I visited a builder of small packing and assembly lines. Today a person at each belt moves the parts. They want a three-axis delta robot with a gripper, hanging in its own frame, because most of their sites have no ceiling to bolt to. They would take twenty a year.

**The work**
- Payload 2 kg, 60 picks a minute: 300 mm across, with 25 mm up and down at each end.
- The gripper's tips must cover a circle 1,000 mm across, from the belt at 750 mm to 950 mm above the floor.
- Placing within 0.5 mm.
- Flat parts 3 to 8 mm thick and upright 12 mm pins. Some sites own tools for an ISO 9409-1-31.5-4-M5 flange.

**The site**
- Floor space 2 by 2 m, headroom 2.5 m, floor load 600 kg for the machine itself. Floors are uneven.
- The way in is a door 900 mm wide and 2,000 mm high.
- 400 V with 3 kW for the motors, 24 V, and air at 6 bar. The control cabinet is supplied separately.
- Dry hall, 10 to 40 °C, two shifts. No oil may reach the goods.

**People**
- The arms must not drop when power is cut, and one person must be able to free a trapped hand.
- One side faces a gangway. It must be closed but see-through from 400 to 1,800 mm above the floor. The line's own guards close the other sides, though some sites will later want the front closed the same way.
- People step on anything low, so allow for 100 kg.

**Money and our shop**
- Aim for €20,000 a robot in parts and labour, without the cabinet.
- We are a fabrication and machine shop. We cannot machine a frame after welding, and twenty a year pays for no moulds or casting patterns.

**Design reasoning**

**How hard it has to move**

Sixty picks a minute means two 300 mm transfers, four 25 mm strokes and two jaw movements in one second. If a transfer takes 0.25 s, the acceleration is 4 × 0.3 / 0.25² = 19 m/s², about 2 g. At that rate the four strokes take 0.29 s and the jaws 0.1 s, so the cycle is 0.89 s. I design for 2 kg at 3 g. Lighter parts can go faster where the drives' torque allows: 0.7 kg at 10 g would put up to 560 N into one forearm rod, by my estimate, against about 300 N for 2 kg at 3 g.

**Links and reach**

The three motors stay on a fixed base and only light links move. Shoulders sit 200 mm from the centre, the upper arms are 350, the forearms 800 and the platform radius is 50. The forearm length is set by sideways swing. At the brief's rim a rod leans over by asin(500/800) = 39°. A 700 forearm would lean 46°, too close to the 50° at which my ball joints start to lever apart. With 800 I can rate the platform for 1,100 across, at 43°.

Each forearm is a pair of carbon tubes, 12 × 9. Buckling decides this: π² × 112,000 × 696 / 800² = 1,200 N, so I order tube of at least 112 GPa. The same tube in aluminium buckles at 750 N, too little over 560 N. The upper arm is carbon too, 55 × 51, and sees 226,000 / 4,258 = 53 MPa at peak drive torque.

**Shoulder drives**

If both rods of a pair carried 300 N square to the arm, the shoulder would need 2 × 300 × 0.35 = 210 Nm, before the arm's own inertia. A 1 kW servomotor gives 9.6 Nm peak. One planetary stage of 5:1 leaves under 50 Nm. Two stages give 25:1, so 9.6 × 25 × 0.94 = 226 Nm peak and 75 Nm rated, within the reducer's 350 Nm. The same sum for 560 N gives 392 Nm, so 10 g is not shown out to the rim, and the controller must limit the acceleration there. Speed is 3,000 / 25 = 120 rpm, or 720°/s. The transfer peaks at 2.4 m/s, which is 393°/s on a 350 arm, and the rest is for the rim, where an arm must turn faster. The output bearings lie 48 and 80 mm from the arm's plane, so 600 N puts 600 × 80 / 32 = 1.5 kN on the nearer one.

Strain-wave reducers would have almost no backlash, but I expect three of them to cost too much for the price aim. A planetary's usual 3 arcmin is 0.3 mm at the elbow, which is too much at the rim, so I take the 1 arcmin grade, 0.1 mm.

Each reducer sits in a 36 mm aluminium housing that hangs from a 19 mm base plate on three M10 screws and two dowels. A tie plate joins the three housings' inner edges. At sixty housings a year a casting pattern does not pay, so I mill them from plate. They start 58 from the arm's middle plane. The rods' outer faces are at 56, so raised forearms pass inside.

Spring-applied brakes in the motors hold the arms when power goes. Three release buttons sit under the tie plate at 1,750, where one person can press them and hold the platform.

**Ball joints that come apart by hand**

Common rod ends do not swing 43°. I use 16 mm stainless balls in open cups with acetal liners, which run dry, so no oil falls on the goods. One tension spring at each end of a rod pair pulls the cups on: 12 mm of stretch at 6.6 N/mm is 79 N. The springs hook into yokes that swing on pins, and the pins lie on the line through each rod's balls, so motion does not stretch the springs. The liner is a full half sphere that runs on straight for 2 mm, so load along the rod finds no ramp to lift the cup.

**Gripper and air**

The platform carries the ISO flange. A bought parallel gripper closes with 190 N. Its aluminium fingers have a vee for pins and nitrile pads for flat parts. With friction of about 0.8 the pads hold 150 N, and 2 kg lifted at 3 g asks 2 × 4 × 9.81 = 78 N. The valve rides low on one forearm. On the base it would have a long pair of tubes to fill at every stroke.

One air tube and one valve lead come down through the base plate's 190 mm opening, loop at the shoulder and elbow, and are tied along the arm and rod. Two thin tubes cross to a grommet in the platform. Motor cables rise through the same opening to a connection box on a roof beam. Air enters at a bracket outside the box.

**A frame that goes through a door**

A frame 1.75 m square cannot pass a 900 mm door in one piece, so it is bolted. The largest welded piece is the roof: two beams, two hanger beams and four knee braces, 0.79 m deep over its end plates. It goes in on edge.

The joints are the hard part, because we weld to about 2 mm and cannot machine afterwards. I make every bolted member 1.9 short at each end and slide a slotted shim of 0 to 3.8 into the gap once the frame stands square. The end plates are drilled in a jig after welding. A closed tube gives no access to nuts, so the M8 screws thread into the post's 6.35 wall. The other tubes stay at 3.2 to 4 mm. At 6.35 they would add about 140 kg and break the floor limit.

The knee braces cut the post's free length from 2,061 to 1,464, and sway goes with the cube, so it falls to about a third. A hanger beam sags 0.03 mm under half of the 60 kg head. A 100 kg person on a low rail gives 18 MPa.

The gangway side gets a 6 mm polycarbonate panel on six rubber-bushed fixings. The front has the upper three of the same fixings, without panel or bushes. Its lower three come with its panel, because people would step on them bare.

**Putting it up and keeping it running**

The two sides are bolted loosely, one is stood up and propped, and the roof, still in its slings, and the remaining rails go on its dowels while the other side closes the frame. It is levelled on its feet, shimmed and tightened. The head is hoisted in, and peel shims bring it level. Reducers, motors, arms, rods and tool follow. To zero an axis, the arm is laid on a 10 mm pin pushed through its housing. In service a spring unhooks, the cups lift off, and a screw pushes the old liner out. The gripper leaves by two screws.

**Check**

- Floor and headroom: met, 1,759 mm across the panel screws and 2,190 high.
- Mass: met. The pieces add up to about 510 kg.
- Door: met, 0.79 m. Uneven floor: met up to about 60 mm between corners, by M16 levelling feet.
- Reach: met. The tips cover 1,100 across from 722 to 972.
- 2 kg at 60 a minute: speed suffices on paper. Torque is still open: at 3 g the rods alone may take 210 of the 226 Nm, so the inertia of arm and rotor must be added, and the acceleration cut towards the cycle's 2 g if the sum runs over. Motor heating, and the pace with the motors capped at 3 kW, are to be tested.
- Placing within 0.5 mm: to be tested. The low rim magnifies backlash, and a reducer floating in 3 arcmin could use up the whole allowance. The 1 arcmin grade cuts that to a third, but costs more.
- Flat parts: missed for parts that lie flat. The jaws take 2 to 10 mm only if the part stands on edge between the pads. Parts that lie flat need a suction tool on the ISO flange, which is not in the model. Its cups and vacuum supply have to be sized for 2 kg at 3 g, once the parts' faces are known. A heavy plate that hangs far below the pads could tilt, to be tested. Pins: the vee takes 12 mm but holds only about half of what the pads do, to be tested.
- ISO flange: met, with four M5 on a 31.5 circle, a 20 pilot and a 5 pin.
- Supply: met for 400 V, 24 V and 6 bar. The 3 kW is to be tested: three motors that each give their full 1 kW draw more than that with their losses, and short peaks more still. The cabinet's controller must therefore cap their joint draw at 3 kW, which may slow the fastest moves.
- No oil: the joints are dry. The reducers' seals are to be tested. The air must be oil-free, because the valve exhausts near the goods, so a fine oil filter comes with each robot, for the site's line ahead of the air bracket; it isn't in the model yet. The life of liners, reducers, gripper and flexing tubes over two shifts and up to 40 °C is to be tested.
- Arms held and hand release: provided; to be tested with a load. The release needs 24 V, so the cabinet must have a battery for when the supply fails: three brakes take 3 × 0.5 = 1.5 A, or 0.25 Ah in ten minutes. It backs only the line to the buttons, and so opens no brake until one is pressed; otherwise the arms could drop. No robot is handed over without it.
- Gangway side: met, closed from 348 to 1,981 but for 13 mm gaps at the posts. The front can follow.
- 100 kg step: met by the low rails, at 18 MPa of the steel's 235. A bare panel fixing is not made to be stepped on, so the front's lower three stay off until its panel is fitted. The gangway side's lower three are bare toward the inside, so they must be worked out for 100 kg or covered.
- Cost: not costed. Planetary reducers, stock tube, shims in place of machined faces, and no casting patterns serve it. The 1 arcmin grade eats into the first of these savings, so three such reducers must be priced against strain-wave ones before ordering.

Some weak spots stay open, the first above all. The arms have no mechanical stops, and some mixtures of arm angles would drive a forearm into its housing, so the controller keeps to the workspace. The stops are a miss: each arm needs fixed ones at both ends of its swing, and their buffers have to be worked out for full speed and torque, within the reducer's 350 Nm. They and the suction tool hold up the robot's release. Against the mixtures, a safety controller in the cabinet checks the arm angles a second time, through safety-rated encoders in the motors, so that the limit still holds after a single fault. That is to be tested. The controller also stops the drives at 800 N in a rod, because the cups do not let go under that load. Spreading a rod pair more than 10 mm overstrains the spring hooks, so a spring must come off before its cups do, and be replaced after a knock that parts them. Some housings may need their dowels fitted by hand.

design.py (build123d, millimetres) builds the pieces and their assembly, and ends with product, the parts list, where each made piece names the folder of its shop programs. Its other words: bodies: what moves as one, the first standing still; joins: how the copies of a body hold; joints: a tree, each at 0 in the pose drawn; stops: copies that meet at the end of a range; loops: pins that close a linkage; couples: gears, screws, belts and cables; springs: their two ends; cables: drawn only; order: each copy with the way it comes from, and how far; show: about six seconds of the product at work; yearly: how many are made in a year; spec: the ratings, loads, sizes and flows of such a product; drives: what moves each axis; tools: tool points with their payload. Part 1 of 3:

FILE: design.py
"""Three-axis delta robot with a pneumatic gripper, hung in a bolted steel tube frame."""

import functools
import math

from build123d import *


# ---- Links
LEGS = (90, 210, 330)  # rear, front left, front right
SHOULDER_R, SHOULDER_Z = 200, 1680
ARM, FOREARM, PLATFORM_R, PAIR = 350, 800, 50, 100
ELBOW_DROP = 30  # the elbow balls lie under the tube's axis
POSE = -3  # degrees below level
SWING = (-47, 99)
ELBOW_X = math.sqrt(ARM**2 - ELBOW_DROP**2)
TUBE_ANGLE = POSE - math.degrees(math.asin(ELBOW_DROP / ARM))
ELBOW_R = SHOULDER_R + ARM * math.cos(math.radians(POSE))
ELBOW_Z = SHOULDER_Z - ARM * math.sin(math.radians(POSE))
PLATFORM_Z = ELBOW_Z - math.sqrt(FOREARM**2 - (ELBOW_R - PLATFORM_R) ** 2)

# ---- Threads and fits
PITCH = {3: 0.5, 4: 0.7, 5: 0.8, 6: 1, 8: 1.25, 10: 1.5, 12: 1.75, 16: 2}
CORE = {3: 2.5, 4: 3.3, 5: 4.2, 6: 5, 8: 6.8, 10: 8.5, 12: 10.2, 16: 14}
CLEAR = {3: 3.4, 4: 4.5, 5: 5.5, 6: 6.6, 8: 9, 10: 11, 12: 13.5}
COUNTERBORE = {3: 6.5, 4: 8, 5: 9.5, 6: 11, 10: 18}
HEAD = {3: 5.5, 4: 7, 5: 8.5, 6: 10, 8: 13, 10: 16, 12: 18}
FINE = 1.5  # pitch of glands, sockets and plugs
DRILL_POINT = 140
PILOT_PLAY, BOND_PLAY, DOWEL_GRIP, LEAD_IN = 0.04, 0.2, 0.02, 0.5

# ---- Frame
SIDES = (0, 90, 180, 270)  # front, right, rear, left
FRAME_H, POST_PITCH, POST_Z = 2190, 1636, 67
POST, POST_WALL = 114.3, 6.35  # the wall takes the screws' threads
CAP_T, FOOT_PLATE_T, WELD_LEDGE, FOOT_THREAD = 4.76, 19.05, 2, 16
BEAM_W, BEAM_H, BEAM_WALL, BEAM_Z = 101.6, 133.35, 4, 2061
RAIL, RAIL_WALL, RAIL_Z = 76.2, 3.175, 297
BRACE_LEG = 530
PLATE_T, PLATE_W, PLATE_EDGE = 6.35, 88.9, 15
PLATE_VENT, PLATE_VENT_Y = 7, 20  # vents the tube for welding
# Members are made short, and a slotted shim fills the gap behind each end plate: 0 to 3.8, from the stock gauges. The middle one is drawn
JOINT_SHIM_T, JOINT_SHIM_W, JOINT_SHIM_EDGE, DOWEL_SLOT = 1.9, 85, 13, 11
FRAME_BOLT, FRAME_BOLT_L, BOLT_PITCH = 8, 20, 26
FRAME_DOWEL, PLATE_EYE = 10, 10.3  # rails and beams hang on a dowel at each end until they are screwed
RIVET_NUT_D, RIVET_NUT_L, RIVET_NUT_SLEEVE = 11, 14, 5  # M8
BEAM_ROWS, BRACE_ROWS, RAIL_ROWS = (-88, 88), (-78, 98), (-60, 60)  # from the member's centre line
HANGER_X, FRAME_EARTH, EARTH_THREAD = 186, -600, 6  # earth screw on top of each hanger beam
BEAM_PLATE_W = BEAM_W + 2 * BEAM_WALL
SPAN = POST_PITCH - POST
MEMBER_L = SPAN - 2 * (PLATE_T + JOINT_SHIM_T)
HANGER_L = POST_PITCH - BEAM_W
BRACE_L = BRACE_LEG * math.sqrt(2)
BRACE_Z = BEAM_Z - BEAM_H / 2 - BRACE_LEG
JOINT_ROWS = ((BEAM_Z, BEAM_ROWS), (BRACE_Z, BRACE_ROWS), (RAIL_Z, RAIL_ROWS))
POST_ENDS = (POST_Z + FOOT_PLATE_T, FRAME_H - CAP_T)
PAD_D, PAD_H = 72, 12

# ---- Guard panel and its holders
HOLDER_D, HOLDER_L, HOLDER_EYE, HOLDER_FLAT, HOLDER_FLAT_L = 18.5, 52, 41, 7.5, 22
HOLDER_THREAD, HOLDER_TAP, HOLDER_OUT, HOLDER_Z = 8, 15, 20, (440, 1890)
SLEEVE_BORE, SLEEVE_L, SLEEVE_SPIGOT, PANEL_CAP_T = 8.5, 23, 11, 3
PANEL_T, PANEL_EDGE, PANEL_HOLE, PANEL_CORNER = 6, 28, 14, 10
BUSH_FLANGE_T, BUSH_SQUEEZED, BUSH_L = 1.2, 1, 2.5  # rubber between panel and steel
SLEEVE_SPIGOT_L = PANEL_T + 2 * BUSH_SQUEEZED
PANEL_HOLES = [(s * (SPAN / 2 - HOLDER_EYE), z) for s in (-1, 1) for z in HOLDER_Z] + [(0, RAIL_Z + RAIL / 2 + HOLDER_EYE), (0, BEAM_Z - BEAM_H / 2 - HOLDER_EYE)]

# ---- Base
BASE_D, BASE_T, BASE_Z, BASE_OPENING = 480, 19, 1906, 190
MOUNT_X, MOUNT_Y, MOUNT_BOLT = 163, 130, 12
SPACER_D, SPACER_L, SPACER_SPIGOT, SPACER_SPIGOT_L, SPACER_PLAY = 56, 50, 24, 3, 0.2
BOSS_D, BOSS_SPIGOT, BOSS_SPIGOT_L, SHIM_T = 53, 20, 4, 1
BOSS_Z = BASE_Z + BASE_T + SPACER_L + SHIM_T
BOSS_L = BEAM_Z - POST / 2 - BOSS_Z
MOUNTS = [(a * MOUNT_X, b * MOUNT_Y) for a in (-1, 1) for b in (-1, 1)]
TIE_R, TIE_T, TIE_Z, TIE_BORE = 100, 24, 1750, 56
COLLAR_D, COLLAR_H, COLLAR_BORE, COLLAR_PCD, COLLAR_THREAD = 84, 42, 50, 69, 10
COLLAR_PILOT_D, COLLAR_PILOT_L = TIE_BORE - 0.1, TIE_T
COLLAR_FLOOR, BUTTON_PCD, BUTTON_THREAD, BUTTON_HOLE, BUTTON_L = 3, 27, 12, 12.2, 24  # brake release buttons, each toward its arm
LUG_END, LUG_W, TIE_FILLET, TIE_SCREWS, TIE_THREAD = 132, 24, 8, (100, 120), 13

# ---- Drive: x runs outward from the shoulder axis, y down, z along the axis from the arm toward the motor
HOUSING_Z = (58, 94)  # the forearms pass inside it when the arms are fully raised
HOUSING_R, NECK_OUT, NECK_IN, BELLY = 100, 16, -92, -112
NECK_TOP = SHOULDER_Z - BASE_Z
NECK_FILLET, BELLY_FILLET = 30, 250
HOUSING_MID = sum(HOUSING_Z) / 2
NECK_SCREWS, NECK_DOWELS, NECK_THREAD, NECK_DOWEL, NECK_DOWEL_DEPTH = (-78, -38, 2), (-58, -18), 25, 8, 12
TIE_Y = SHOULDER_Z - TIE_Z - TIE_T / 2
RECESS_D, TIE_COUNTERBORE = 152, 7
GAUGE_PIN, GAUGE_X = 10, 80  # mastering: the arm is level when its tube rests on a gauge pin pushed through the housing
# Reducer of the 145 flange class
OUTPUT_Z, NOSE_Z, SEAT_Z, REDUCER_FLANGE_T, REDUCER_END = 34, 36, 74, 8, 112
NOSE_D, REDUCER_FLANGE_D, REDUCER_PCD, REDUCER_SCREWS, REDUCER_THREAD = 110, 145, 135, 8, 10
REAR_PILOT, REAR_PILOT_L = 70, 3
OUTPUT_D, OUTPUT_PCD, OUTPUT_PILOT, OUTPUT_PIN = 80, 63, 40, 6  # ISO 9409-1, circle 63
OUTPUT_SCREW_ANGLES = range(45, 360, 45)
SUN_D, RING_D = 23, 92
STAGE_RATIO = 1 + RING_D / SUN_D
RATIO = STAGE_RATIO**2
PLANET_D, PLANET_R, PLANET_PIN = (RING_D - SUN_D) / 2, (RING_D + SUN_D) / 4, 14
SLOW_STAGE, FAST_STAGE = (55, 73), (89, 98)
OUTPUT_BEARING, OUTPUT_BEARINGS_Z = (80, 100, 10), (43, 75)
INPUT_BEARING, INPUT_BEARING_Z = (25, 47, 12), 100
CLAMP_D, CLAMP_Y, CLAMP_Z, CLAMP_SEAT = 46, -15.5, 137, 6
# Motor adapter
ADAPTER_SQUARE, ADAPTER_CORNER, ADAPTER_ROUND, ADAPTER_STEP = 105, 10, 104, 128
ADAPTER_PCD, ADAPTER_CLOCK, ADAPTER_COUNTERBORE, PLUG_THREAD, PLUG_SHANK, PLUG_TAP = 92, 22.5, 6, 12, 12, 15
# Servomotor of the 90 flange class
MOTOR_Z, MOTOR_REAR, MOTOR_END = 148, 336, 386
MOTOR_SQUARE, MOTOR_FLANGE_T, MOTOR_PILOT, MOTOR_PILOT_L, MOTOR_PCD, MOTOR_THREAD = 90, 10, 80, 3, 100, 12
SHAFT_D, SHAFT_L, ENCODER_CAP_D = 19, 40, 78
STATOR_D, STATOR_BORE, STACK_Z = 80, 46, (181, 253)
FRONT_BEARING, FRONT_BEARING_Z, REAR_BEARING, REAR_BEARING_Z = (20, 47, 14), 149, (15, 35, 11), 269
BRAKE_D, BRAKE_Z, BRAKE_DISC_Z, ENCODER_D = 72, (290, 330), 296, 58
SOCKET_X, SOCKET_Y, SOCKET_Z, SOCKET_MOUTH, PLUG_L = 16, -74, 322, 302, 50

# ---- Upper arm: x runs along the tube
HUB_D, HUB_END, HUB_BORE, HUB_FLOOR, HUB_NOSE, HUB_NOSE_W, HUB_PILOT_L = 84, -34, 75, 10, 46, 60, 4
HUB_DOWEL_L, HUB_DOWEL_DEPTH = 14, 7  # it is captive between two blind holes
DIAMOND_L, DIAMOND_PLAY, DIAMOND_LAND, DIAMOND_FLANK = 8, 0.02, 1.5, 30  # its head, for the output flange's 6 H7 hole
DIAMOND_NOSE, DIAMOND_NOSE_ANGLE = 4, 15  # the pilot enters before the lands do
HUB_CAP_D, HUB_CAP_T, HUB_CAP_BORE, HUB_CAP_SPIGOT, HUB_CAP_PLAY, HUB_CAP_EDGE = 80, 3, 67, 8, 0.2, 1
CAP_RING, CAP_GROOVE_D, CAP_GROOVE_Z = (71.5, 2), 71.5, (2.5, 5)  # greased O-ring that holds the cap in
RING_LEAD_IN, RING_LEAD_ANGLE = 2, 20  # ISO 3601-2
HUB_PORT, HUB_PORT_Z, HUB_VENT, HUB_VENT_X = 6, 16, 3, 42  # the rooms under the cap and in the tube breathe into the gap at the reducer
TUBE_D, TUBE_BORE, TUBE_X = 55, 51, (56, 310)
SPIGOT_L, SPIGOT_BORE = 36, 44
HEAD_T, HEAD_FLOOR = 20, 4
STUD_SEAT = 22  # ball centre to the face that the stud bears on; with the round foot it lets a rod swing 50 degrees aside
CHEEK_Z = PAIR / 2 - STUD_SEAT

# ---- Ball joints and forearms, inner form
BALL_D, BALL_PLAY, NECK_D, NECK_END, NECK_R = 16, 0.14, 7, 10, 2  # pressing the liner in takes up about 0.09 of the play
# The stud is tightened to 16 Nm, so that its wide collar takes the rod's bending moment off the thread. Its bar is 1.4021 +QT700, tempered as sold, and listed as 420
STUD_COLLAR_D, STUD_COLLAR_L, STUD_FLATS, STUD_FLATS_L, STUD_THREAD, STUD_L, STUD_HOLE = 15, 3, 13, 5, 8, 13, 16
STUD_CONE_D, STUD_CONE_END, STUD_RELIEF, RELIEF_R = 12, 17, (6.2, 2), 0.5
CUP_D, CUP_SEAT, CUP_MOUTH, CUP_RIM, CUP_STEP, CUP_HOLE, CUP_LEAD_IN = 24, 19.05, 20, 2, 18, 9, 0.3
LINER_GRIP, LINER_BAND, LINER_HOLE, LINER_BACK = 0.09, -3, 7, -8.2
# The seat is a full half sphere and runs on straight to the cup's rim, so the rod's load, 560 N at most, has no ramp to lift it on.
# The cup still comes off sideways against its spring: by hand, by a knock across the rod, or levered by the stud's neck past the end of its swing.
LINER_D, BAND_R = CUP_MOUTH + LINER_GRIP, math.sqrt((CUP_SEAT / 2) ** 2 - LINER_BAND**2)
ROD_D, ROD_BORE, CUP_L, CUP_SPIGOT_L = 12, 9, 44, 20
ANCHOR, PIN_D, PIN_PLAY, PIN_HEAD_D, PIN_HEAD_T = 36, 4, 0.05, 7, 1.5
ROLLER_D, ROLLER_FLANGE_D, ROLLER_FLANGE_T, ROLLER_PLAY = 6, 9, 1, 0.1
CLIP_GROOVE_D, CLIP_GROOVE_W, CLIP_T, PIN_TAIL = 3.2, 0.7, 0.6, 1.5  # DIN 6799
# A yoke straddles each rod and swings on its pin. The spring pulls at its tip, well off the rod's axis, and so keeps the rod from rolling.
YOKE_T, YOKE_BEND, YOKE_EYE, YOKE_HOLE, YOKE_NECK, YOKE_TAPER, YOKE_REACH = 1.9, 2, 10, 6.2, 4, 10, 18
ROLLER_Y = ROD_D / 2 + ROLLER_PLAY
YOKE_Y = ROLLER_Y + ROLLER_FLANGE_T + ROLLER_PLAY + YOKE_T
ROLLER_W = YOKE_Y + 2 * ROLLER_PLAY - ROLLER_Y
PIN_GRIP = 2 * (ROLLER_Y + ROLLER_W + ROLLER_PLAY)
# Lengths inside the hooks. 6.6 N/mm and 79 N as fitted; the hooks bear 670 MPa
SPRING_D, SPRING_WIRE, SPRING_COILS = 13, 2, 16
HOOK_BORE = SPRING_D - 2 * SPRING_WIRE
SPRING_FREE, SPRING_L = (SPRING_COILS + 1) * SPRING_WIRE + 2 * HOOK_BORE, PAIR - 2 * YOKE_REACH
HOOK_SAG = (HOOK_BORE - math.sqrt(HOOK_BORE**2 - YOKE_NECK**2)) / 2
YOKE_TIP = YOKE_REACH + HOOK_SAG + (YOKE_BEND + YOKE_T) * math.sqrt(2) - YOKE_BEND  # where its outer faces would meet

# ---- Platform and gripper
PLATFORM_T, PLATFORM_BAR, PLATFORM_CORNER, PLATFORM_BEVEL, WINDOW_D, WINDOW_R = 16, 16, 3, 2.5, 16, 31
FLANGE_D, FLANGE_L, FLANGE_PCD, FLANGE_PILOT, FLANGE_PIN, FLANGE_THREAD = 40, 3, 31.5, 20, 5, 10  # ISO 9409-1-31.5-4-M5
TOOL_ADAPTER_D, TOOL_ADAPTER_T, TOOL_PILOT_L, TOOL_COUNTERBORE, TOOL_PIN_DEPTH = 44, 12, 4, 5.5, 6
GRIPPER_W, GRIPPER_T, GRIPPER_L, GRIPPER_SCREWS, GRIPPER_PORTS = 34, 22, 78, 11, (-8, -40)
GRIPPER_PIN, GRIPPER_PIN_DEPTH, GRIPPER_PINS = 3, 4, ((12, -6), (-12, 6))
JAW_X, JAW_T, JAW_W, JAW_L, JAW_STROKE, JAW_SCREWS = 8, 4, 8, 20, 5, (-7, -15)
JAW_END, JAW_GUIDE, JAW_PLAY, PINION_D, PINION_JOURNAL = 15, (4, 10, 14), 0.04, 6, (4, 10)
PINION_TOP = JAW_GUIDE[2] + PINION_JOURNAL[1]
FINGER_T, FINGER_W, FINGER_Z, FINGER_TIP = 5, 22, (-2, -47), 3
FINGER_FACE, FINGER_VEE, FINGER_SLOT = 6.5, 5, JAW_W + 0.1  # the 90 degree vee centres round work of 10 to 14
FINGER_BACK = JAW_X + JAW_T + FINGER_T
GRIP_PAD, GRIP_PAD_Y, GRIP_PAD_Z = (22, 5, 1), 8.25, -35  # rubber for flat work of 2 to 10
TOOL_Z = PLATFORM_Z - PLATFORM_T / 2 - FLANGE_L
GRIPPER_Z = TOOL_Z - TOOL_ADAPTER_T

# ---- Air and valve
AIR_D, PILOT_TUBE_D, LEAD_D, FITTING_L = 6, 4, 4.5, 18
VALVE_AT, VALVE_W, VALVE_L, VALVE_H, SOLENOID_L = 668, 26, 44, 24, 26
VALVE_SEAT, VALVE_SCREWS, VALVE_SCREW_Z = 11, 19, 8
PINCH_W, PINCH_L, PINCH_Y, PINCH_SLIT, SADDLE_T, SADDLE_Z = 15, 14, -10, 1.5, 4, (-16, 14)
LINE_CLIP, CLIP_THREAD, LINE_CLIP_W, LINE_CLIP_T = (2, -146), 10, 10, 1.5  # its screw, on the housing's neck
LINE_DROPS, LINE_LIFT = (19, 12), 3.3  # air tube and valve lead, under that screw and off the face
ARM_TIES, ROD_TIES, TIE_BAND = (160, 278), (200, 330, 450), (4, 1)
# The gripper's tubes are held by a tie on the rod and a grommet in the platform. The 205 between them span 103 to 183 over the workspace, and bend at R30 or more
WRIST_TIE, TUBE_LIFT = 708, 7.8  # along the rod, and the tubes' distance from its middle plane
GROMMET_HOLE, GROMMET_WEB, GROMMET_D, GROMMET_LIP, GROMMET_BORE, GROMMET_PITCH = 12, 3, 15, 2, 3.8, 5
# The air comes in at a bracket of its own on the right hanger beam, and stays outside the connection box
BRACKET_X, BRACKET_Y, BRACKET_W, BRACKET_FOOT, BRACKET_H, BRACKET_T, BRACKET_BEND = 20, -70, 44, 34, 46, 1.9, 2
UNION_Z, BRACKET_CORNER, BRACKET_SCREW, BRACKET_HOLES = 28, 4, 6, ((-22, -12), (-22, 12))

# ---- Connection box on the right hanger beam: a stock die-cast enclosure
BOX_Y, BOX_W, BOX_L, BOX_H, BOX_T, BOX_CORNER, BOX_BOSS_Z = -405, 275, 175, 58, 3, 6.5, 9
BOX_SCREWS, BOX_WASHER_T, GLAND_THREAD, SOCKET_THREAD, WALL_PLAY, LOCK_NUT_T = 66, 1.5, 16, 20, 0.3, 3
LANE_Z, REAR_PITCH, FRONT_PITCH, EARTH_GLAND_Z = 34, 30, 35, 18
LID_H, LID_SEAT_D, LID_THREAD, GASKET_T, GASKET_SQUEEZED = 8, 8, 14, 1.25, 1
LID_Z = BOX_H + GASKET_SQUEEZED
LID_SCREWS = [(a * (BOX_W / 2 - BOX_CORNER), b * (BOX_L / 2 - BOX_CORNER)) for a in (-1, 1) for b in (-1, 1)]
BOARD_W, BOARD_L, BOARD_T, BOARD_HOLE, BOSS_THREAD = 110, 70, 1.6, 3.2, 6.5
BOARD_SCREWS = [(a * (BOARD_W / 2 - 5), b * (BOARD_L / 2 - 5)) for a in (-1, 1) for b in (-1, 1)]
# Pluggable terminals for up to 1.5 mm2: drives and supply on the front edge, brakes and valve behind them, buttons on the left
BRAKE_PLUGS, SUPPLY_PLUG, BUTTON_PLUGS, PLUG_Z = (-38, -20, 38), 20, (-16, 0, 16), BOX_BOSS_Z + BOARD_T + 3
BAR_X, BAR_SQUARE, BAR_L, BAR_PITCH, BAR_WAYS = 95, 8, 90, 8, 8
BAR_SCREWS = [(BAR_X, s * (BAR_L / 2 - 6)) for s in (-1, 1)]
BAR_HOLES = [(k - (BAR_WAYS - 1) / 2) * BAR_PITCH for k in range(BAR_WAYS)]
LID_EARTH, WASHER_T = (60, 0), 0.8
POWER_D, ENCODER_CABLE_D = 10, 7

UP = (Align.CENTER, Align.CENTER, Align.MIN)
DOWN = (Align.CENTER, Align.CENTER, Align.MAX)
CUT = Mode.SUBTRACT


# ---------------------------------------------------------------- common features
def polar(r, angle):
    return r * math.cos(math.radians(angle)), r * math.sin(math.radians(angle))


def circle_of(pcd, angles):
    return [polar(pcd / 2, a) for a in angles]


def facing(point, way, x=None):
    """A place at point whose z axis looks that way."""
    return Plane(origin=point, x_dir=x, z_dir=way).location


def half_section(*points):
    """A profile of (radius, z) points, to be revolved about Z."""
    with BuildSketch(Plane.XZ) as profile:
        with BuildLine():
            Polyline(*points, close=True)
        make_face()
    return profile.sketch


def tube_section(plane, w, h, wall):
    """Cold-formed hollow section, corner radius twice the wall."""
    with BuildSketch(plane) as profile:
        RectangleRounded(w, h, 2 * wall)
        RectangleRounded(w - 2 * wall, h - 2 * wall, wall, mode=CUT)
    return profile.sketch


def point_of(d):
    return d / 2 / math.tan(math.radians(DRILL_POINT / 2))


def drilled_depth(d, thread):
    return thread + 2 * PITCH[d]


@functools.cache
def tapped(d, thread):
    """A blind tapped hole, entered from z = 0."""
    core, depth = CORE[d], drilled_depth(d, thread)
    with BuildPart() as hole:
        revolve(half_section((0, 0), (d / 2, 0), (d / 2, -thread), (core / 2, -thread), (core / 2, -depth), (0, -depth - point_of(core))), Axis.Z)
    return hole.part


@functools.cache
def reamed(d, depth):
    """A blind dowel hole, entered from z = 0."""
    drill, r = d - 0.2, (d - DOWEL_GRIP) / 2
    with BuildPart() as hole:
        revolve(half_section((0, 0), (r, 0), (r, -depth), (drill / 2, -depth), (drill / 2, -depth - 1), (0, -depth - 1 - point_of(drill))), Axis.Z)
    return hole.part


def rims(part, d, axis=Axis.Z):
    """The circular edges of that diameter, in order along the axis."""
    return part.edges().filter_by(GeomType.CIRCLE).filter_by(lambda e: abs(2 * e.radius - d) < 1e-4).sort_by(axis)


REDUCER_HOLES = circle_of(REDUCER_PCD, [(k + 0.5) * 360 / REDUCER_SCREWS for k in range(REDUCER_SCREWS)])
ADAPTER_HOLES = circle_of(ADAPTER_PCD, [ADAPTER_CLOCK + a for a in SIDES])
MOTOR_HOLES = circle_of(MOTOR_PCD, [45 + a for a in SIDES])
OUTPUT_HOLES = circle_of(OUTPUT_PCD, OUTPUT_SCREW_ANGLES)
FLANGE_HOLES = circle_of(FLANGE_PCD, SIDES)
TOOL_SCREWS = FLANGE_HOLES[1::2]  # the two beside the gripper, so that the tool comes off as a unit
FLANGE_PIN_AT = polar(FLANGE_PCD / 2, 45)
PLANETS = circle_of(2 * PLANET_R, (60, 180, 300))
COLLAR_HOLES = circle_of(COLLAR_PCD, LEGS)
BUTTONS = circle_of(BUTTON_PCD, LEGS)
GAUGE_HOLE = tuple(Vector(GAUGE_X, (TUBE_D + GAUGE_PIN) / 2).rotate(Axis.Z, TUBE_ANGLE - POSE))[:2]
TIE_HOLES = [(r - SHOULDER_R, TIE_Y) for r in TIE_SCREWS]


def round_legs(r, side):
    """The same spot of each leg in plan: r outward, side toward the motor."""
    return [(polar(r, a)[0] - polar(side, a)[1], polar(r, a)[1] + polar(side, a)[0]) for a in LEGS]


BASE_SCREWS = [p for x in NECK_SCREWS for p in round_legs(SHOULDER_R + x, HOUSING_MID)]
BASE_DOWELS = [p for x in NECK_DOWELS for p in round_legs(SHOULDER_R + x, HOUSING_MID)]
BASE_COUNTERBORE = 10.5


def bolt_pattern(rows):
    return [(k * BOLT_PITCH, row) for row in rows for k in (-1, 0, 1)]


# Holes in the post's two inner faces, as (across, height)
POST_THREADS = [(x, z + y) for z, rows in JOINT_ROWS for x, y in bolt_pattern(rows)] + [(-HOLDER_OUT, z) for z in HOLDER_Z]
POST_DOWELS = [(0, BEAM_Z), (0, RAIL_Z)]
HANGER_HOLES = [BOX_Y + s * BOX_SCREWS for s in (-1, 1)]
BRACKET_TAPS = [(BRACKET_Y + y, -BRACKET_X - x) for x, y in BRACKET_HOLES]
BOSS_HOLES = [(s * MOUNT_Y, HANGER_X - MOUNT_X) for s in (-1, 1)]


def inner_faces(spots):
    """Those spots on both inner faces of a post, each with its way out."""
    return [((POST / 2, a, z), (1, 0, 0)) for a, z in spots] + [((a, POST / 2, z), (0, 1, 0)) for a, z in spots]


# ---------------------------------------------------------------- frame
def make_post():
    with BuildPart() as post:
        extrude(tube_section(Plane.XY.offset(POST_ENDS[0]), POST, POST, POST_WALL), POST_ENDS[1] - POST_ENDS[0])
        for d, spots in ((FRAME_BOLT, POST_THREADS), (FRAME_DOWEL - DOWEL_GRIP, POST_DOWELS)):
            with Locations(*[facing(at, out) for at, out in inner_faces(spots)]):
                Hole(d / 2, 2 * POST_WALL)
    return post.part


def post_closure(thickness, thread=None):
    with BuildPart() as plate:
        with BuildSketch():
            RectangleRounded(POST - 2 * WELD_LEDGE, POST - 2 * WELD_LEDGE, 2 * POST_WALL - WELD_LEDGE)
        extrude(amount=thickness)
        if thread:
            Hole(thread / 2)
    return plate.part


def make_post_cap():
    return post_closure(CAP_T)


def make_foot_plate():
    return post_closure(FOOT_PLATE_T, FOOT_THREAD)


def make_top_beam():
    with BuildPart() as beam:
        extrude(tube_section(Plane.YZ, BEAM_W, BEAM_H, BEAM_WALL), MEMBER_L / 2, both=True)
        with Locations((0, -HOLDER_OUT, -BEAM_H / 2)):
            Hole(RIVET_NUT_D / 2, 2 * BEAM_WALL)
    return beam.part


def make_rail():
    with BuildPart() as rail:
        extrude(tube_section(Plane.YZ, RAIL, RAIL, RAIL_WALL), MEMBER_L / 2, both=True)
        with Locations((0, -HOLDER_OUT, RAIL / 2)):
            Hole(RIVET_NUT_D / 2, 2 * RAIL_WALL)
    return rail.part


def make_knee_brace():
    with BuildPart() as brace:
        extrude(tube_section(Plane.YZ, RAIL, RAIL, RAIL_WALL), BRACE_L / 2 + RAIL, both=True)
        for end in (-1, 1):
            split(bisect_by=Plane((end * BRACE_L / 2, 0, 0), z_dir=(-end, 1, 0)))
    return brace.part


def make_hanger_beam():
    with BuildPart() as beam:
        extrude(tube_section(Plane.YZ, POST, POST, BEAM_WALL), HANGER_L / 2, both=True)
        with Locations(*[(x, 0, POST / 2) for x in HANGER_HOLES]):  # for the box
            Hole(RIVET_NUT_D / 2, 2 * BEAM_WALL)
        with Locations((FRAME_EARTH, 0, POST / 2)):
            Hole(EARTH_THREAD / 2, 2 * BEAM_WALL)
        with Locations(*[(x, y, POST / 2) for x, y in BRACKET_TAPS]):
            Hole(BRACKET_SCREW / 2, 2 * BEAM_WALL)
        with Locations(*[(x, y, -POST / 2) for x, y in BOSS_HOLES]):
            Hole(BOSS_SPIGOT / 2, 2 * BEAM_WALL)
    return beam.part


def plate_holes(rows, eye=True):
    """The holes that an end plate gets after welding, as (x, y, diameter)."""
    return [(x, y, CLEAR[FRAME_BOLT]) for x, y in bolt_pattern(rows)] + [(0, 0, PLATE_EYE)] * eye


def end_plate(width, rows, holes=()):
    with BuildPart() as plate:
        with BuildSketch():
            with Locations((0, sum(rows) / 2)):
                RectangleRounded(width, rows[1] - rows[0] + 2 * PLATE_EDGE, 5)
            with Locations((0, PLATE_VENT_Y)):
                Circle(PLATE_VENT / 2, mode=CUT)
        extrude(amount=PLATE_T)
        for x, y, d in holes:
            with Locations((x, y, PLATE_T)):
                Hole(d / 2)
    return plate.part


def make_beam_plate():
    return end_plate(BEAM_PLATE_W, BEAM_ROWS, plate_holes(BEAM_ROWS))


def make_brace_plate():
    return end_plate(PLATE_W, BRACE_ROWS, plate_holes(BRACE_ROWS, eye=False))


def make_rail_plate():
    return end_plate(PLATE_W, RAIL_ROWS, plate_holes(RAIL_ROWS))


def joint_shim(rows):
    """Its slots open toward +x, so that it slides in past the loose screws and the dowel."""
    half = (rows[1] - rows[0]) / 2
    with BuildPart() as shim:
        with BuildSketch():
            RectangleRounded(JOINT_SHIM_W, 2 * (half + JOINT_SHIM_EDGE), 3)
            for x, y, width in ((-BOLT_PITCH, -half, CLEAR[FRAME_BOLT]), (0, 0, DOWEL_SLOT), (-BOLT_PITCH, half, CLEAR[FRAME_BOLT])):
                with Locations((x + JOINT_SHIM_W / 2, y)):
                    SlotCenterToCenter(JOINT_SHIM_W, width, mode=CUT)
        extrude(amount=JOINT_SHIM_T)
    return shim.part


def make_beam_shim():
    """For beams and braces, whose rows of screws lie equally far apart."""
    return joint_shim(BEAM_ROWS)


def make_rail_shim():
    return joint_shim(RAIL_ROWS)


def make_hanger_boss():
    with BuildPart() as boss:
        Cylinder(BOSS_D / 2, BOSS_L, align=UP)
        Cylinder((BOSS_SPIGOT - SPACER_PLAY) / 2, BOSS_L + BOSS_SPIGOT_L, align=UP)
        chamfer(rims(boss, BOSS_D)[0], 1)
        chamfer(rims(boss, BOSS_SPIGOT - SPACER_PLAY)[-1], LEAD_IN)
        Hole(MOUNT_BOLT / 2)
    return boss.part


def make_foot_pad():
    with BuildPart() as pad:
        Cylinder(PAD_D / 2, PAD_H, align=UP)
        fillet(rims(pad, PAD_D)[-1], 4)
    return pad.part


def make_foot_stud():
    with BuildPart() as stud:
        revolve(half_section((0, PAD_H), (27, PAD_H), (27, PAD_H + 3), (12, PAD_H + 12), (FOOT_THREAD / 2, PAD_H + 12), (FOOT_THREAD / 2, 130), (0, 130)), Axis.Z)
        with BuildSketch(Plane.XY.offset(PAD_H + 12)):
            RegularPolygon(19 / 2, 6, major_radius=False)
        extrude(amount=10)
    return stud.part


def make_panel_holder():
    with BuildPart() as holder:
        Cylinder(HOLDER_D / 2, HOLDER_L, align=UP)
        chamfer(rims(holder, HOLDER_D), LEAD_IN)
        with Locations(facing((0, 0, 0), (0, 0, -1))):
            add(tapped(HOLDER_THREAD, HOLDER_TAP), mode=CUT)
        with Locations((HOLDER_FLAT, 0, HOLDER_L)):
            Box(HOLDER_D, HOLDER_D, HOLDER_FLAT_L, align=(Align.MIN, Align.CENTER, Align.MAX), mode=CUT)
        with Locations(facing((0, 0, HOLDER_EYE), (1, 0, 0))):
            Hole(HOLDER_THREAD / 2)
    return holder.part


def make_panel_sleeve():
    with BuildPart() as sleeve:
        Cylinder(HOLDER_D / 2, SLEEVE_L, align=UP)
        Cylinder(SLEEVE_SPIGOT / 2, SLEEVE_L + SLEEVE_SPIGOT_L, align=UP)  # takes the screw's load off the panel
        chamfer(rims(sleeve, SLEEVE_SPIGOT)[-1], LEAD_IN)
        Hole(SLEEVE_BORE / 2)
    return sleeve.part


def make_panel_cap():
    with BuildPart() as cap:
        Cylinder(HOLDER_D / 2, PANEL_CAP_T, align=UP)
        chamfer(rims(cap, HOLDER_D)[-1], 1)
        Hole(SLEEVE_BORE / 2)
    return cap.part


def make_panel_bush():
    """Its flange lies on the panel's face, z = 0."""
    with BuildPart() as bush:
        Cylinder(HOLDER_D / 2, BUSH_FLANGE_T, align=UP)
        Cylinder(PANEL_HOLE / 2, BUSH_L, align=DOWN)
        Hole(SLEEVE_SPIGOT / 2)
    return bush.part


def make_guard_panel():
    low, high = PANEL_HOLES[-2][1], PANEL_HOLES[-1][1]
    with BuildPart() as panel:
        with BuildSketch():
            with Locations((0, (low + high) / 2)):
                RectangleRounded(SPAN - 2 * HOLDER_EYE + 2 * PANEL_EDGE, high - low + 2 * PANEL_EDGE, PANEL_CORNER)
            with Locations(*PANEL_HOLES):
                Circle(PANEL_HOLE / 2, mode=CUT)
        extrude(amount=PANEL_T)
    return panel.part


# ---------------------------------------------------------------- base
def make_spacer():
    with BuildPart() as spacer:
        Cylinder(SPACER_D / 2, SPACER_L, align=UP)
        Cylinder((SPACER_SPIGOT - SPACER_PLAY) / 2, SPACER_SPIGOT_L, align=DOWN)
        chamfer(rims(spacer, SPACER_D) + [rims(spacer, SPACER_SPIGOT - SPACER_PLAY)[0]], LEAD_IN)
        Hole(CLEAR[MOUNT_BOLT] / 2)
    return spacer.part


def make_base_plate():
    with BuildPart() as plate:
        Cylinder(BASE_D / 2, BASE_T, align=UP)
        Hole(BASE_OPENING / 2)
        chamfer([rims(plate, BASE_D)[-1], rims(plate, BASE_OPENING)[-1]], 1)
        with Locations((0, 0, BASE_T)):
            with Locations(*MOUNTS):
                CounterBoreHole(CLEAR[MOUNT_BOLT] / 2, SPACER_SPIGOT / 2, SPACER_SPIGOT_L + 0.5)
            with Locations(*BASE_SCREWS):
                CounterBoreHole(CLEAR[10] / 2, COUNTERBORE[10] / 2, BASE_COUNTERBORE)
            with Locations(*BASE_DOWELS):
                Hole(NECK_DOWEL / 2)
    return plate.part


def make_drive_housing():
    belly = (BELLY, TIE_Y)
    touch = polar(HOUSING_R, math.degrees(math.atan2(TIE_Y, BELLY) - math.acos(HOUSING_R / math.hypot(*belly))))
    throat = (NECK_OUT, -math.sqrt(HOUSING_R**2 - NECK_OUT**2))
    with BuildPart() as housing:
        with BuildSketch(Plane.XY.offset(HOUSING_Z[0])) as outline:
            with BuildLine():
                Polyline(throat, (NECK_OUT, NECK_TOP), (NECK_IN, NECK_TOP), belly, touch)
                ThreePointArc(touch, (0, HOUSING_R), throat)
            make_face()
            fillet(outline.vertices().sort_by_distance((*throat, 0))[0], NECK_FILLET)
            fillet(outline.vertices().sort_by_distance((*belly, 0))[0], BELLY_FILLET)
        extrude(amount=HOUSING_Z[1] - HOUSING_Z[0], dir=(0, 0, 1))
        with Locations((0, 0, HOUSING_Z[1])):
            CounterBoreHole(NOSE_D / 2, RECESS_D / 2, HOUSING_Z[1] - SEAT_Z)
            with Locations(*TIE_HOLES):
                CounterBoreHole(CLEAR[6] / 2, COUNTERBORE[6] / 2, TIE_COUNTERBORE)
            with Locations(LINE_CLIP):
                add(tapped(4, CLIP_THREAD), mode=CUT)
            with Locations(GAUGE_HOLE):
                Hole(GAUGE_PIN / 2)
        chamfer([rims(housing, NOSE_D)[-1], rims(housing, RECESS_D)[-1]], LEAD_IN)
        with Locations(*[(x, y, SEAT_Z) for x, y in REDUCER_HOLES]):
            add(tapped(5, REDUCER_THREAD), mode=CUT)
        with Locations(*[facing((x, NECK_TOP, HOUSING_MID), (0, -1, 0)) for x in NECK_SCREWS]):
            add(tapped(10, NECK_THREAD), mode=CUT)
        with Locations(*[facing((x, NECK_TOP, HOUSING_MID), (0, -1, 0)) for x in NECK_DOWELS]):
            add(reamed(NECK_DOWEL, NECK_DOWEL_DEPTH), mode=CUT)
    return housing.part


TIE_TAPS = [((x, y, TIE_T / 2), (*polar(1, leg + 90), 0)) for r in TIE_SCREWS for leg, (x, y) in zip(LEGS, round_legs(r, HOUSING_Z[0]))]


def make_tie_plate():
    with BuildPart() as plate:
        with BuildSketch() as outline:
            Circle(TIE_R)
            with PolarLocations(0, 3, LEGS[0]):
                with Locations((0, HOUSING_Z[0])):
                    Rectangle(LUG_END, LUG_W, align=(Align.MIN, Align.MAX))
            for corner in round_legs(math.sqrt(TIE_R**2 - (HOUSING_Z[0] - LUG_W) ** 2), HOUSING_Z[0] - LUG_W):
                fillet(outline.vertices().sort_by_distance((*corner, 0))[0], TIE_FILLET)
            with Locations(*round_legs(math.sqrt(TIE_R**2 - HOUSING_Z[0] ** 2) - 1, HOUSING_Z[0] + TIE_FILLET - 1)):
                Circle(TIE_FILLET, mode=CUT)  # relief for the housing's corner
            Circle(TIE_BORE / 2, mode=CUT)
        extrude(amount=TIE_T)
        with Locations(*[facing(at, way) for at, way in TIE_TAPS]):
            add(tapped(6, TIE_THREAD), mode=CUT)
        with Locations(*[facing((x, y, 0), (0, 0, -1)) for x, y in COLLAR_HOLES]):
            CounterBoreHole(CLEAR[5] / 2, COUNTERBORE[5] / 2, ADAPTER_COUNTERBORE)
    return plate.part


def make_centre_collar():
    with BuildPart() as collar:
        Cylinder(COLLAR_D / 2, COLLAR_H, align=UP)
        Cylinder(COLLAR_PILOT_D / 2, COLLAR_PILOT_L, align=DOWN)
        with Locations((0, 0, COLLAR_FLOOR - COLLAR_PILOT_L)):
            Cylinder(COLLAR_BORE / 2, COLLAR_H + COLLAR_PILOT_L, align=UP, mode=CUT)
            with Locations(*BUTTONS):
                Hole(BUTTON_HOLE / 2, COLLAR_FLOOR)
        chamfer([rims(collar, COLLAR_D)[-1], rims(collar, COLLAR_PILOT_D)[0]], LEAD_IN)
        with Locations(*[facing((x, y, 0), (0, 0, -1)) for x, y in COLLAR_HOLES]):
            add(tapped(5, COLLAR_THREAD), mode=CUT)
    return collar.part


def make_motor_adapter():
    with BuildPart() as adapter:
        with BuildSketch(Plane.XY.offset(ADAPTER_STEP)) as square:
            Rectangle(ADAPTER_SQUARE, ADAPTER_SQUARE)
            chamfer(square.vertices(), ADAPTER_CORNER)
        extrude(amount=MOTOR_Z - ADAPTER_STEP)
        with Locations((0, 0, REDUCER_END)):
            Cylinder(ADAPTER_ROUND / 2, ADAPTER_STEP - REDUCER_END, align=UP)
        with Locations((0, 0, MOTOR_Z)):
            CounterBoreHole(REAR_PILOT / 2, MOTOR_PILOT / 2, MOTOR_PILOT_L + 0.5)
            with Locations(*ADAPTER_HOLES):
                CounterBoreHole(CLEAR[5] / 2, COUNTERBORE[5] / 2, ADAPTER_COUNTERBORE)
            with Locations(*MOTOR_HOLES):
                add(tapped(6, MOTOR_THREAD), mode=CUT)
        chamfer([rims(adapter, REAR_PILOT)[0], rims(adapter, MOTOR_PILOT)[-1]], LEAD_IN)
        with Locations(facing((ADAPTER_SQUARE / 2, CLAMP_Y, CLAMP_Z), (1, 0, 0))):  # way in for the clamp screw's key
            Cylinder(PLUG_THREAD / 2, PLUG_TAP, align=DOWN, mode=CUT)
            Cylinder((PLUG_THREAD - FINE) / 2, ADAPTER_SQUARE / 2 - 15, align=DOWN, mode=CUT)
    return adapter.part


# ---------------------------------------------------------------- reducer (bought); gears are drawn at their pitch circles
def make_reducer_case():
    nose, seat, ring, flange_top = (NOSE_D - PILOT_PLAY) / 2, OUTPUT_BEARING[1] / 2, RING_D / 2, SEAT_Z + REDUCER_FLANGE_T
    (front, rear), width, top = OUTPUT_BEARINGS_Z, OUTPUT_BEARING[2], REDUCER_END + REAR_PILOT_L
    pilot, small = (REAR_PILOT - PILOT_PLAY) / 2, INPUT_BEARING[1] / 2
    with BuildPart() as case:
        revolve(half_section(
            (seat, NOSE_Z), (nose - 1, NOSE_Z), (nose, NOSE_Z + 1), (nose, SEAT_Z), (REDUCER_FLANGE_D / 2, SEAT_Z), (REDUCER_FLANGE_D / 2, flange_top),
            (nose, flange_top), (nose, REDUCER_END), (pilot, REDUCER_END), (pilot, top), (small - 3, top), (small - 3, REDUCER_END), (small, REDUCER_END),
            (small, INPUT_BEARING_Z - 1), (ring, INPUT_BEARING_Z - 1), (ring, rear + width), (seat, rear + width), (seat, rear), (ring, rear), (ring, front + width), (seat, front + width)), Axis.Z)
        with Locations(*[(x, y, flange_top) for x, y in REDUCER_HOLES]):
            Hole(CLEAR[5] / 2, REDUCER_FLANGE_T)
        with Locations(*[(x, y, REDUCER_END) for x, y in ADAPTER_HOLES]):
            Hole(5 / 2, 12)
    return case.part


def make_reducer_output():
    low, high, top = SLOW_STAGE[0] - 0.1, SLOW_STAGE[1] + 0.1, OUTPUT_BEARINGS_Z[1] + OUTPUT_BEARING[2]
    with BuildPart() as carrier:
        with Locations((0, 0, OUTPUT_Z)):
            Cylinder(OUTPUT_D / 2, top - OUTPUT_Z, align=UP)
            Cylinder(OUTPUT_PILOT / 2, HUB_PILOT_L + 2, align=UP, mode=CUT)
            with Locations(*OUTPUT_HOLES):
                Hole(6 / 2, 13)
            with Locations((OUTPUT_PCD / 2, 0)):
                Hole(OUTPUT_PIN / 2, 8)
        with Locations((0, 0, low)):
            Cylinder(SUN_D / 2, top - low, align=UP, mode=CUT)
            with Locations(*PLANETS):
                Cylinder(PLANET_D / 2 + 2, high - low, align=UP, mode=CUT)
                Cylinder(PLANET_PIN / 2, high - low, align=UP)
    return carrier.part


def make_reducer_carrier():
    """First-stage carrier with the sun of the second stage."""
    web = OUTPUT_BEARINGS_Z[1] + OUTPUT_BEARING[2] + 0.1
    with BuildPart() as carrier:
        with Locations((0, 0, SLOW_STAGE[0])):
            Cylinder(SUN_D / 2 - 0.04, web - SLOW_STAGE[0], align=UP)
        with Locations((0, 0, web)):
            Cylinder(PLANET_R + PLANET_PIN / 2 + 2, FAST_STAGE[0] - 0.1 - web, align=UP)
            with Locations(*PLANETS):
                Cylinder(PLANET_PIN / 2, INPUT_BEARING_Z - 1.1 - web, align=UP)
    return carrier.part


def ring(bore, d, z0, z1):
    with BuildPart() as piece:
        with Locations((0, 0, z0)):
            Cylinder(d / 2, z1 - z0, align=UP)
        Hole(bore / 2, 2 * abs(z1) + 2 * abs(z0))
    return piece.part


def make_slow_planet():
    return ring(PLANET_PIN, PLANET_D - 0.1, *SLOW_STAGE)


def make_fast_planet():
    return ring(PLANET_PIN, PLANET_D - 0.1, *FAST_STAGE)

def make_reducer_input():
    """Sun of the first stage with the slit clamp hub."""
    sun, journal, collar, floor = SUN_D / 2 - 0.04, INPUT_BEARING[0] / 2, CLAMP_D / 2, MOTOR_Z - SHAFT_L - 1
    with BuildPart() as hub:
        revolve(half_section(
            (0, FAST_STAGE[0]), (sun, FAST_STAGE[0]), (sun, INPUT_BEARING_Z), (journal, INPUT_BEARING_Z), (journal, REDUCER_END), (journal + 2, REDUCER_END), (journal + 2, CLAMP_Z - 7),
            (collar, CLAMP_Z - 7), (collar, CLAMP_Z + 7), (SHAFT_D / 2 + LEAD_IN, CLAMP_Z + 7), (SHAFT_D / 2, CLAMP_Z + 7 - LEAD_IN), (SHAFT_D / 2, floor), (0, floor)), Axis.Z)
        with Locations((0, 0, CLAMP_Z + 7)):
            Box(1.5, CLAMP_D, 26, align=(Align.CENTER, Align.MAX, Align.MAX), mode=CUT)
        with Locations(facing((CLAMP_SEAT, CLAMP_Y, CLAMP_Z), (1, 0, 0))):
            Cylinder(COUNTERBORE[6] / 2, CLAMP_D, align=UP, mode=CUT)
            Cylinder(CLEAR[6] / 2, CLAMP_SEAT, align=DOWN, mode=CUT)
            Cylinder(6 / 2, CLAMP_D, align=DOWN, mode=CUT)
    return hub.part


def inner_ring(size):
    bore, d, width = size
    return ring(bore, bore + 0.32 * (d - bore), 0, width)


def outer_ring(size):
    bore, d, width = size
    return ring(bore + 0.32 * (d - bore) + 0.08, d, 0, width)


def make_output_seal():
    shaft, seat, z = OUTPUT_D / 2 - 0.5, OUTPUT_BEARING[1] / 2, NOSE_Z
    with BuildPart() as seal:
        revolve(half_section((shaft + 1, z), (seat, z), (seat, z + 7), (seat - 2, z + 7), (seat - 2, z + 2), (shaft + 3, z + 2), (shaft + 2, z + 6), (shaft, z + 6), (shaft, z + 4)), Axis.Z)
    return seal.part


# ---------------------------------------------------------------- servomotor (bought)
def make_motor_case():
    half, bearing_end = MOTOR_SQUARE / 2, FRONT_BEARING_Z + FRONT_BEARING[2]
    with BuildPart() as case:
        with BuildSketch(Plane.XY.offset(MOTOR_Z)) as square:
            Rectangle(MOTOR_SQUARE, MOTOR_SQUARE)
            chamfer(square.vertices(), 5)
        extrude(amount=MOTOR_REAR - MOTOR_Z)
        with Locations((0, 0, MOTOR_Z)):
            Cylinder((MOTOR_PILOT - PILOT_PLAY) / 2, MOTOR_PILOT_L, align=DOWN)
        with BuildSketch(Plane.XY.offset(MOTOR_Z + MOTOR_FLANGE_T)):  # corner grooves for the screws
            with PolarLocations(MOTOR_PCD / 2 + 8.5, 4, 45):
                RectangleRounded(24, 24, 6.5, rotation=45)
        extrude(amount=MOTOR_REAR, mode=CUT)
        for seam in (STACK_Z[0] - 10, REAR_BEARING_Z):  # joints of the end shields
            with BuildSketch(Plane.XY.offset(seam)):
                Rectangle(2 * MOTOR_SQUARE, 2 * MOTOR_SQUARE)
                Rectangle(2 * half - 1.6, 2 * half - 1.6, mode=CUT)
            extrude(amount=1, mode=CUT)
        revolve(half_section(
            (0, MOTOR_Z - MOTOR_PILOT_L), (15, MOTOR_Z - MOTOR_PILOT_L), (15, MOTOR_Z), (20, MOTOR_Z), (20, FRONT_BEARING_Z), (FRONT_BEARING[1] / 2, FRONT_BEARING_Z), (FRONT_BEARING[1] / 2, bearing_end + 2),
            (STATOR_D / 2, bearing_end + 2), (STATOR_D / 2, REAR_BEARING_Z), (REAR_BEARING[1] / 2, REAR_BEARING_Z), (REAR_BEARING[1] / 2, REAR_BEARING_Z + REAR_BEARING[2]), (14, REAR_BEARING_Z + REAR_BEARING[2]),
            (14, BRAKE_Z[0] - 6), (BRAKE_D / 2, BRAKE_Z[0] - 6), (BRAKE_D / 2, BRAKE_Z[1]), (8, BRAKE_Z[1]), (8, MOTOR_REAR), (0, MOTOR_REAR)), Axis.Z, mode=CUT)
        with Locations(*[(x, y, MOTOR_Z) for x, y in MOTOR_HOLES]):
            Hole(CLEAR[6] / 2, MOTOR_FLANGE_T + 1)
    return case.part


def make_motor_stator():
    """Twelve-slot stack with its winding heads."""
    with BuildPart() as stator:
        with BuildSketch(Plane.XY.offset(STACK_Z[0])):
            Circle(STATOR_D / 2)
            Circle(STATOR_BORE / 2, mode=CUT)
            with PolarLocations(STATOR_BORE / 2 + 5, 12):
                Rectangle(14, 2.5, mode=CUT)
        extrude(amount=STACK_Z[1] - STACK_Z[0])
        for z, way in zip(STACK_Z, (-1, 1)):
            revolve(half_section((25, z), (38, z), (38, z + 9 * way), (35, z + 12 * way), (28, z + 12 * way), (25, z + 9 * way)), Axis.Z)
    return stator.part


def make_motor_rotor():
    tip, front, rear, magnets = MOTOR_Z - SHAFT_L, FRONT_BEARING[0] / 2, REAR_BEARING[0] / 2, STATOR_BORE / 2 - 0.5
    shoulder = FRONT_BEARING_Z + FRONT_BEARING[2]
    with BuildPart() as rotor:
        revolve(half_section(
            (0, tip), (SHAFT_D / 2 - LEAD_IN, tip), (SHAFT_D / 2, tip + LEAD_IN), (SHAFT_D / 2, MOTOR_Z), (front, MOTOR_Z), (front, shoulder), (front + 2.5, shoulder), (front + 2.5, STACK_Z[0]),
            (magnets, STACK_Z[0]), (magnets, STACK_Z[1]), (rear + 2, STACK_Z[1]), (rear + 2, REAR_BEARING_Z), (rear, REAR_BEARING_Z), (rear, BRAKE_Z[1] - 2), (5, BRAKE_Z[1] - 2), (5, MOTOR_REAR + 18), (0, MOTOR_REAR + 18)), Axis.Z)
    return rotor.part


def make_brake():
    """Magnet body, sprung armature and counter plate."""
    (low, high), disc, r = BRAKE_Z, BRAKE_DISC_Z, BRAKE_D / 2
    with BuildPart() as brake:
        revolve(half_section((13, low), (r, low), (r, high), (10, high), (10, disc + 5.2), (r - 5, disc + 5.2), (r - 5, disc - 0.2), (13, disc - 0.2)), Axis.Z)
    return brake.part


def make_brake_disc():
    return ring(REAR_BEARING[0], BRAKE_D - 12, BRAKE_DISC_Z, BRAKE_DISC_Z + 5)


def make_encoder():
    r, z = ENCODER_D / 2, MOTOR_REAR
    with BuildPart() as encoder:
        revolve(half_section((6, z), (r, z), (r, z + 22), (r - 3, z + 22), (r - 3, z + 12), (6, z + 12)), Axis.Z)
    return encoder.part


def make_encoder_disc():
    return ring(10, ENCODER_D - 12, MOTOR_REAR + 16, MOTOR_REAR + 18)


def make_encoder_board():
    with BuildPart() as board:
        with Locations((0, 0, MOTOR_REAR + 22)):
            Cylinder(ENCODER_D / 2, BOARD_T, align=UP)
            with Locations((17, 0, 0)):
                Box(8, 8, 3, align=DOWN)
            with Locations((0, 0, BOARD_T), (-16, 0, BOARD_T)):
                Box(10, 14, 3, align=UP)
    return board.part


def make_encoder_cap():
    with BuildPart() as cap:
        with Locations((0, 0, MOTOR_REAR)):
            Cylinder(ENCODER_CAP_D / 2, MOTOR_END - MOTOR_REAR, align=UP)
            fillet(rims(cap, ENCODER_CAP_D)[-1], 5)
            Cylinder(ENCODER_CAP_D / 2 - 3, MOTOR_END - MOTOR_REAR - 4, align=UP, mode=CUT)
    return cap.part


def make_motor_socket():
    """Angled M23 receptacle; its mouth looks toward the flange."""
    with BuildPart() as socket:
        with Locations(facing((0, -MOTOR_SQUARE / 2, SOCKET_Z), (0, -1, 0), (1, 0, 0))):
            Box(26, 26, 4, align=UP)
            Cylinder(11, -SOCKET_Y - MOTOR_SQUARE / 2, align=UP)
        with Locations((0, SOCKET_Y, SOCKET_MOUTH)):
            Cylinder(14, 40, align=UP)
            fillet(rims(socket, 28)[-1], 5)
            Cylinder(23 / 2, 10, align=DOWN)
    return socket.part


def make_motor_plug():
    with BuildPart() as plug:
        revolve(half_section((23 / 2, 0), (13.5, 0), (13.5, -20), (12, -20), (12, -40), (9, -PLUG_L), (0, -PLUG_L), (0, -10), (23 / 2, -10)), Axis.Z)
    return plug.part


# ---------------------------------------------------------------- upper arm
SPIGOT_D = TUBE_BORE - BOND_PLAY
HUB_MOUTH = HUB_BORE + 2 * RING_LEAD_IN * math.tan(math.radians(RING_LEAD_ANGLE))


def make_arm_hub():
    nose = (HUB_NOSE, HUB_NOSE_W / 2)
    touch = polar(HUB_D / 2, math.degrees(math.atan2(nose[1], nose[0]) + math.acos(HUB_D / 2 / math.hypot(*nose))))
    with BuildPart() as hub:
        with BuildSketch(Plane.XY.offset(HUB_END)):
            with BuildLine():
                Polyline((touch[0], -touch[1]), (nose[0], -nose[1]), nose, touch)
                ThreePointArc(touch, (-HUB_D / 2, 0), (touch[0], -touch[1]))
            make_face()
        extrude(amount=OUTPUT_Z - HUB_END, dir=(0, 0, 1))
        with Locations((0, 0, OUTPUT_Z)):
            Cylinder((OUTPUT_PILOT - PILOT_PLAY) / 2, HUB_PILOT_L, align=UP)
        with Locations(facing((HUB_NOSE, 0, 0), (1, 0, 0))):
            Cylinder(TUBE_D / 2, TUBE_X[0] - HUB_NOSE, align=UP)
            Cylinder(SPIGOT_D / 2, TUBE_X[0] + SPIGOT_L - HUB_NOSE, align=UP)
            Cylinder(SPIGOT_BORE / 2, 2 * SPIGOT_L, align=UP, mode=CUT)
        with Locations((0, 0, HUB_END)):
            Cylinder(HUB_BORE / 2, OUTPUT_Z - HUB_FLOOR - HUB_END, align=UP, mode=CUT)
            Cone(HUB_MOUTH / 2, HUB_BORE / 2, RING_LEAD_IN, align=UP, mode=CUT)
        chamfer([rims(hub, OUTPUT_PILOT - PILOT_PLAY)[-1], rims(hub, SPIGOT_D, Axis.X)[-1]], LEAD_IN)
        with Locations((0, 0, OUTPUT_Z)):
            with Locations(*OUTPUT_HOLES):
                Hole(CLEAR[6] / 2, HUB_FLOOR)
            with Locations((OUTPUT_PCD / 2, 0)):
                add(reamed(OUTPUT_PIN, HUB_DOWEL_DEPTH), mode=CUT)
            with Locations((HUB_VENT_X, 0)):
                Hole(HUB_VENT / 2, OUTPUT_Z - HUB_PORT_Z)
        with Locations(facing((HUB_NOSE, 0, HUB_PORT_Z), (1, 0, 0))):
            Hole(HUB_PORT / 2, HUB_NOSE - HUB_BORE / 2 + 1)
        chamfer(rims(hub, OUTPUT_PIN - DOWEL_GRIP)[-1], LEAD_IN)
    return hub.part


def make_hub_dowel():
    """Diamond pin. Its lands lie along y, so it clocks the hub and leaves the centring to the pilot."""
    shank, head, step, tip = OUTPUT_PIN / 2, (OUTPUT_PIN - DIAMOND_PLAY) / 2, HUB_DOWEL_L - DIAMOND_L, HUB_DOWEL_L
    nose, slope = head - DIAMOND_NOSE * math.tan(math.radians(DIAMOND_NOSE_ANGLE)), math.tan(math.radians(DIAMOND_FLANK))
    apex = math.sqrt(head**2 - (DIAMOND_LAND / 2) ** 2) + DIAMOND_LAND / 2 / slope
    with BuildPart() as pin:
        revolve(half_section((0, 0), (shank - LEAD_IN, 0), (shank, LEAD_IN), (shank, step), (head, step), (head, tip - DIAMOND_NOSE), (nose, tip), (0, tip)), Axis.Z)
        with BuildSketch(Plane.XY.offset(step)):
            Circle(OUTPUT_PIN)
            Polygon((apex * slope, 0), (0, apex), (-apex * slope, 0), (0, -apex), mode=CUT)
        extrude(amount=DIAMOND_L, mode=CUT)
    return pin.part


def make_hub_cap():
    spigot = HUB_BORE - HUB_CAP_PLAY
    with BuildPart() as cap:
        Cylinder(HUB_CAP_D / 2, HUB_CAP_T, align=DOWN)
        Cylinder(spigot / 2, HUB_CAP_SPIGOT, align=UP)
        Cylinder(HUB_CAP_BORE / 2, HUB_CAP_SPIGOT, align=UP, mode=CUT)
        chamfer(rims(cap, HUB_CAP_D) + [rims(cap, spigot)[-1]], HUB_CAP_EDGE)  # a blade gets under the rim
        add(ring(CAP_GROOVE_D, HUB_CAP_D, *CAP_GROOVE_Z), mode=CUT)
    return cap.part


def make_arm_tube():
    return ring(TUBE_BORE, TUBE_D, 0, TUBE_X[1] - TUBE_X[0])


HEAD_X = (ELBOW_X - HEAD_T / 2, ELBOW_X + HEAD_T / 2)


def make_crosshead():
    cheek = (ELBOW_DROP - HEAD_T / 2, CHEEK_Z)
    touch = polar(TUBE_D / 2, math.degrees(math.atan2(cheek[1], cheek[0]) + math.acos(TUBE_D / 2 / math.hypot(*cheek))))
    with BuildPart() as head:
        with BuildSketch(Plane.YZ.offset(HEAD_X[0])):
            with BuildLine():
                Polyline((touch[0], -touch[1]), (cheek[0], -CHEEK_Z), (ELBOW_DROP, -CHEEK_Z), (ELBOW_DROP, CHEEK_Z), cheek, touch)
                ThreePointArc(touch, (-TUBE_D / 2, 0), (touch[0], -touch[1]))
            make_face()
        extrude(amount=HEAD_T, dir=(1, 0, 0))
        with Locations((ELBOW_X, ELBOW_DROP)):  # the foot is round about the balls' axis
            Cylinder(HEAD_T / 2, 2 * CHEEK_Z)
        with BuildSketch(Plane.YZ.offset(TUBE_X[1])):
            Circle(TUBE_D / 2)
        extrude(amount=HEAD_X[0] - TUBE_X[1])
        with Locations(facing((TUBE_X[1] - SPIGOT_L, 0, 0), (1, 0, 0))):
            Cylinder(SPIGOT_D / 2, SPIGOT_L, align=UP)
            Cylinder(SPIGOT_BORE / 2, HEAD_X[1] - HEAD_FLOOR - TUBE_X[1] + SPIGOT_L, align=UP, mode=CUT)
        chamfer(rims(head, SPIGOT_D, Axis.X)[0], LEAD_IN)
        with Locations(*[facing((ELBOW_X, ELBOW_DROP, s * CHEEK_Z), (0, 0, s)) for s in (-1, 1)]):
            add(tapped(STUD_THREAD, STUD_HOLE), mode=CUT)
    return head.part
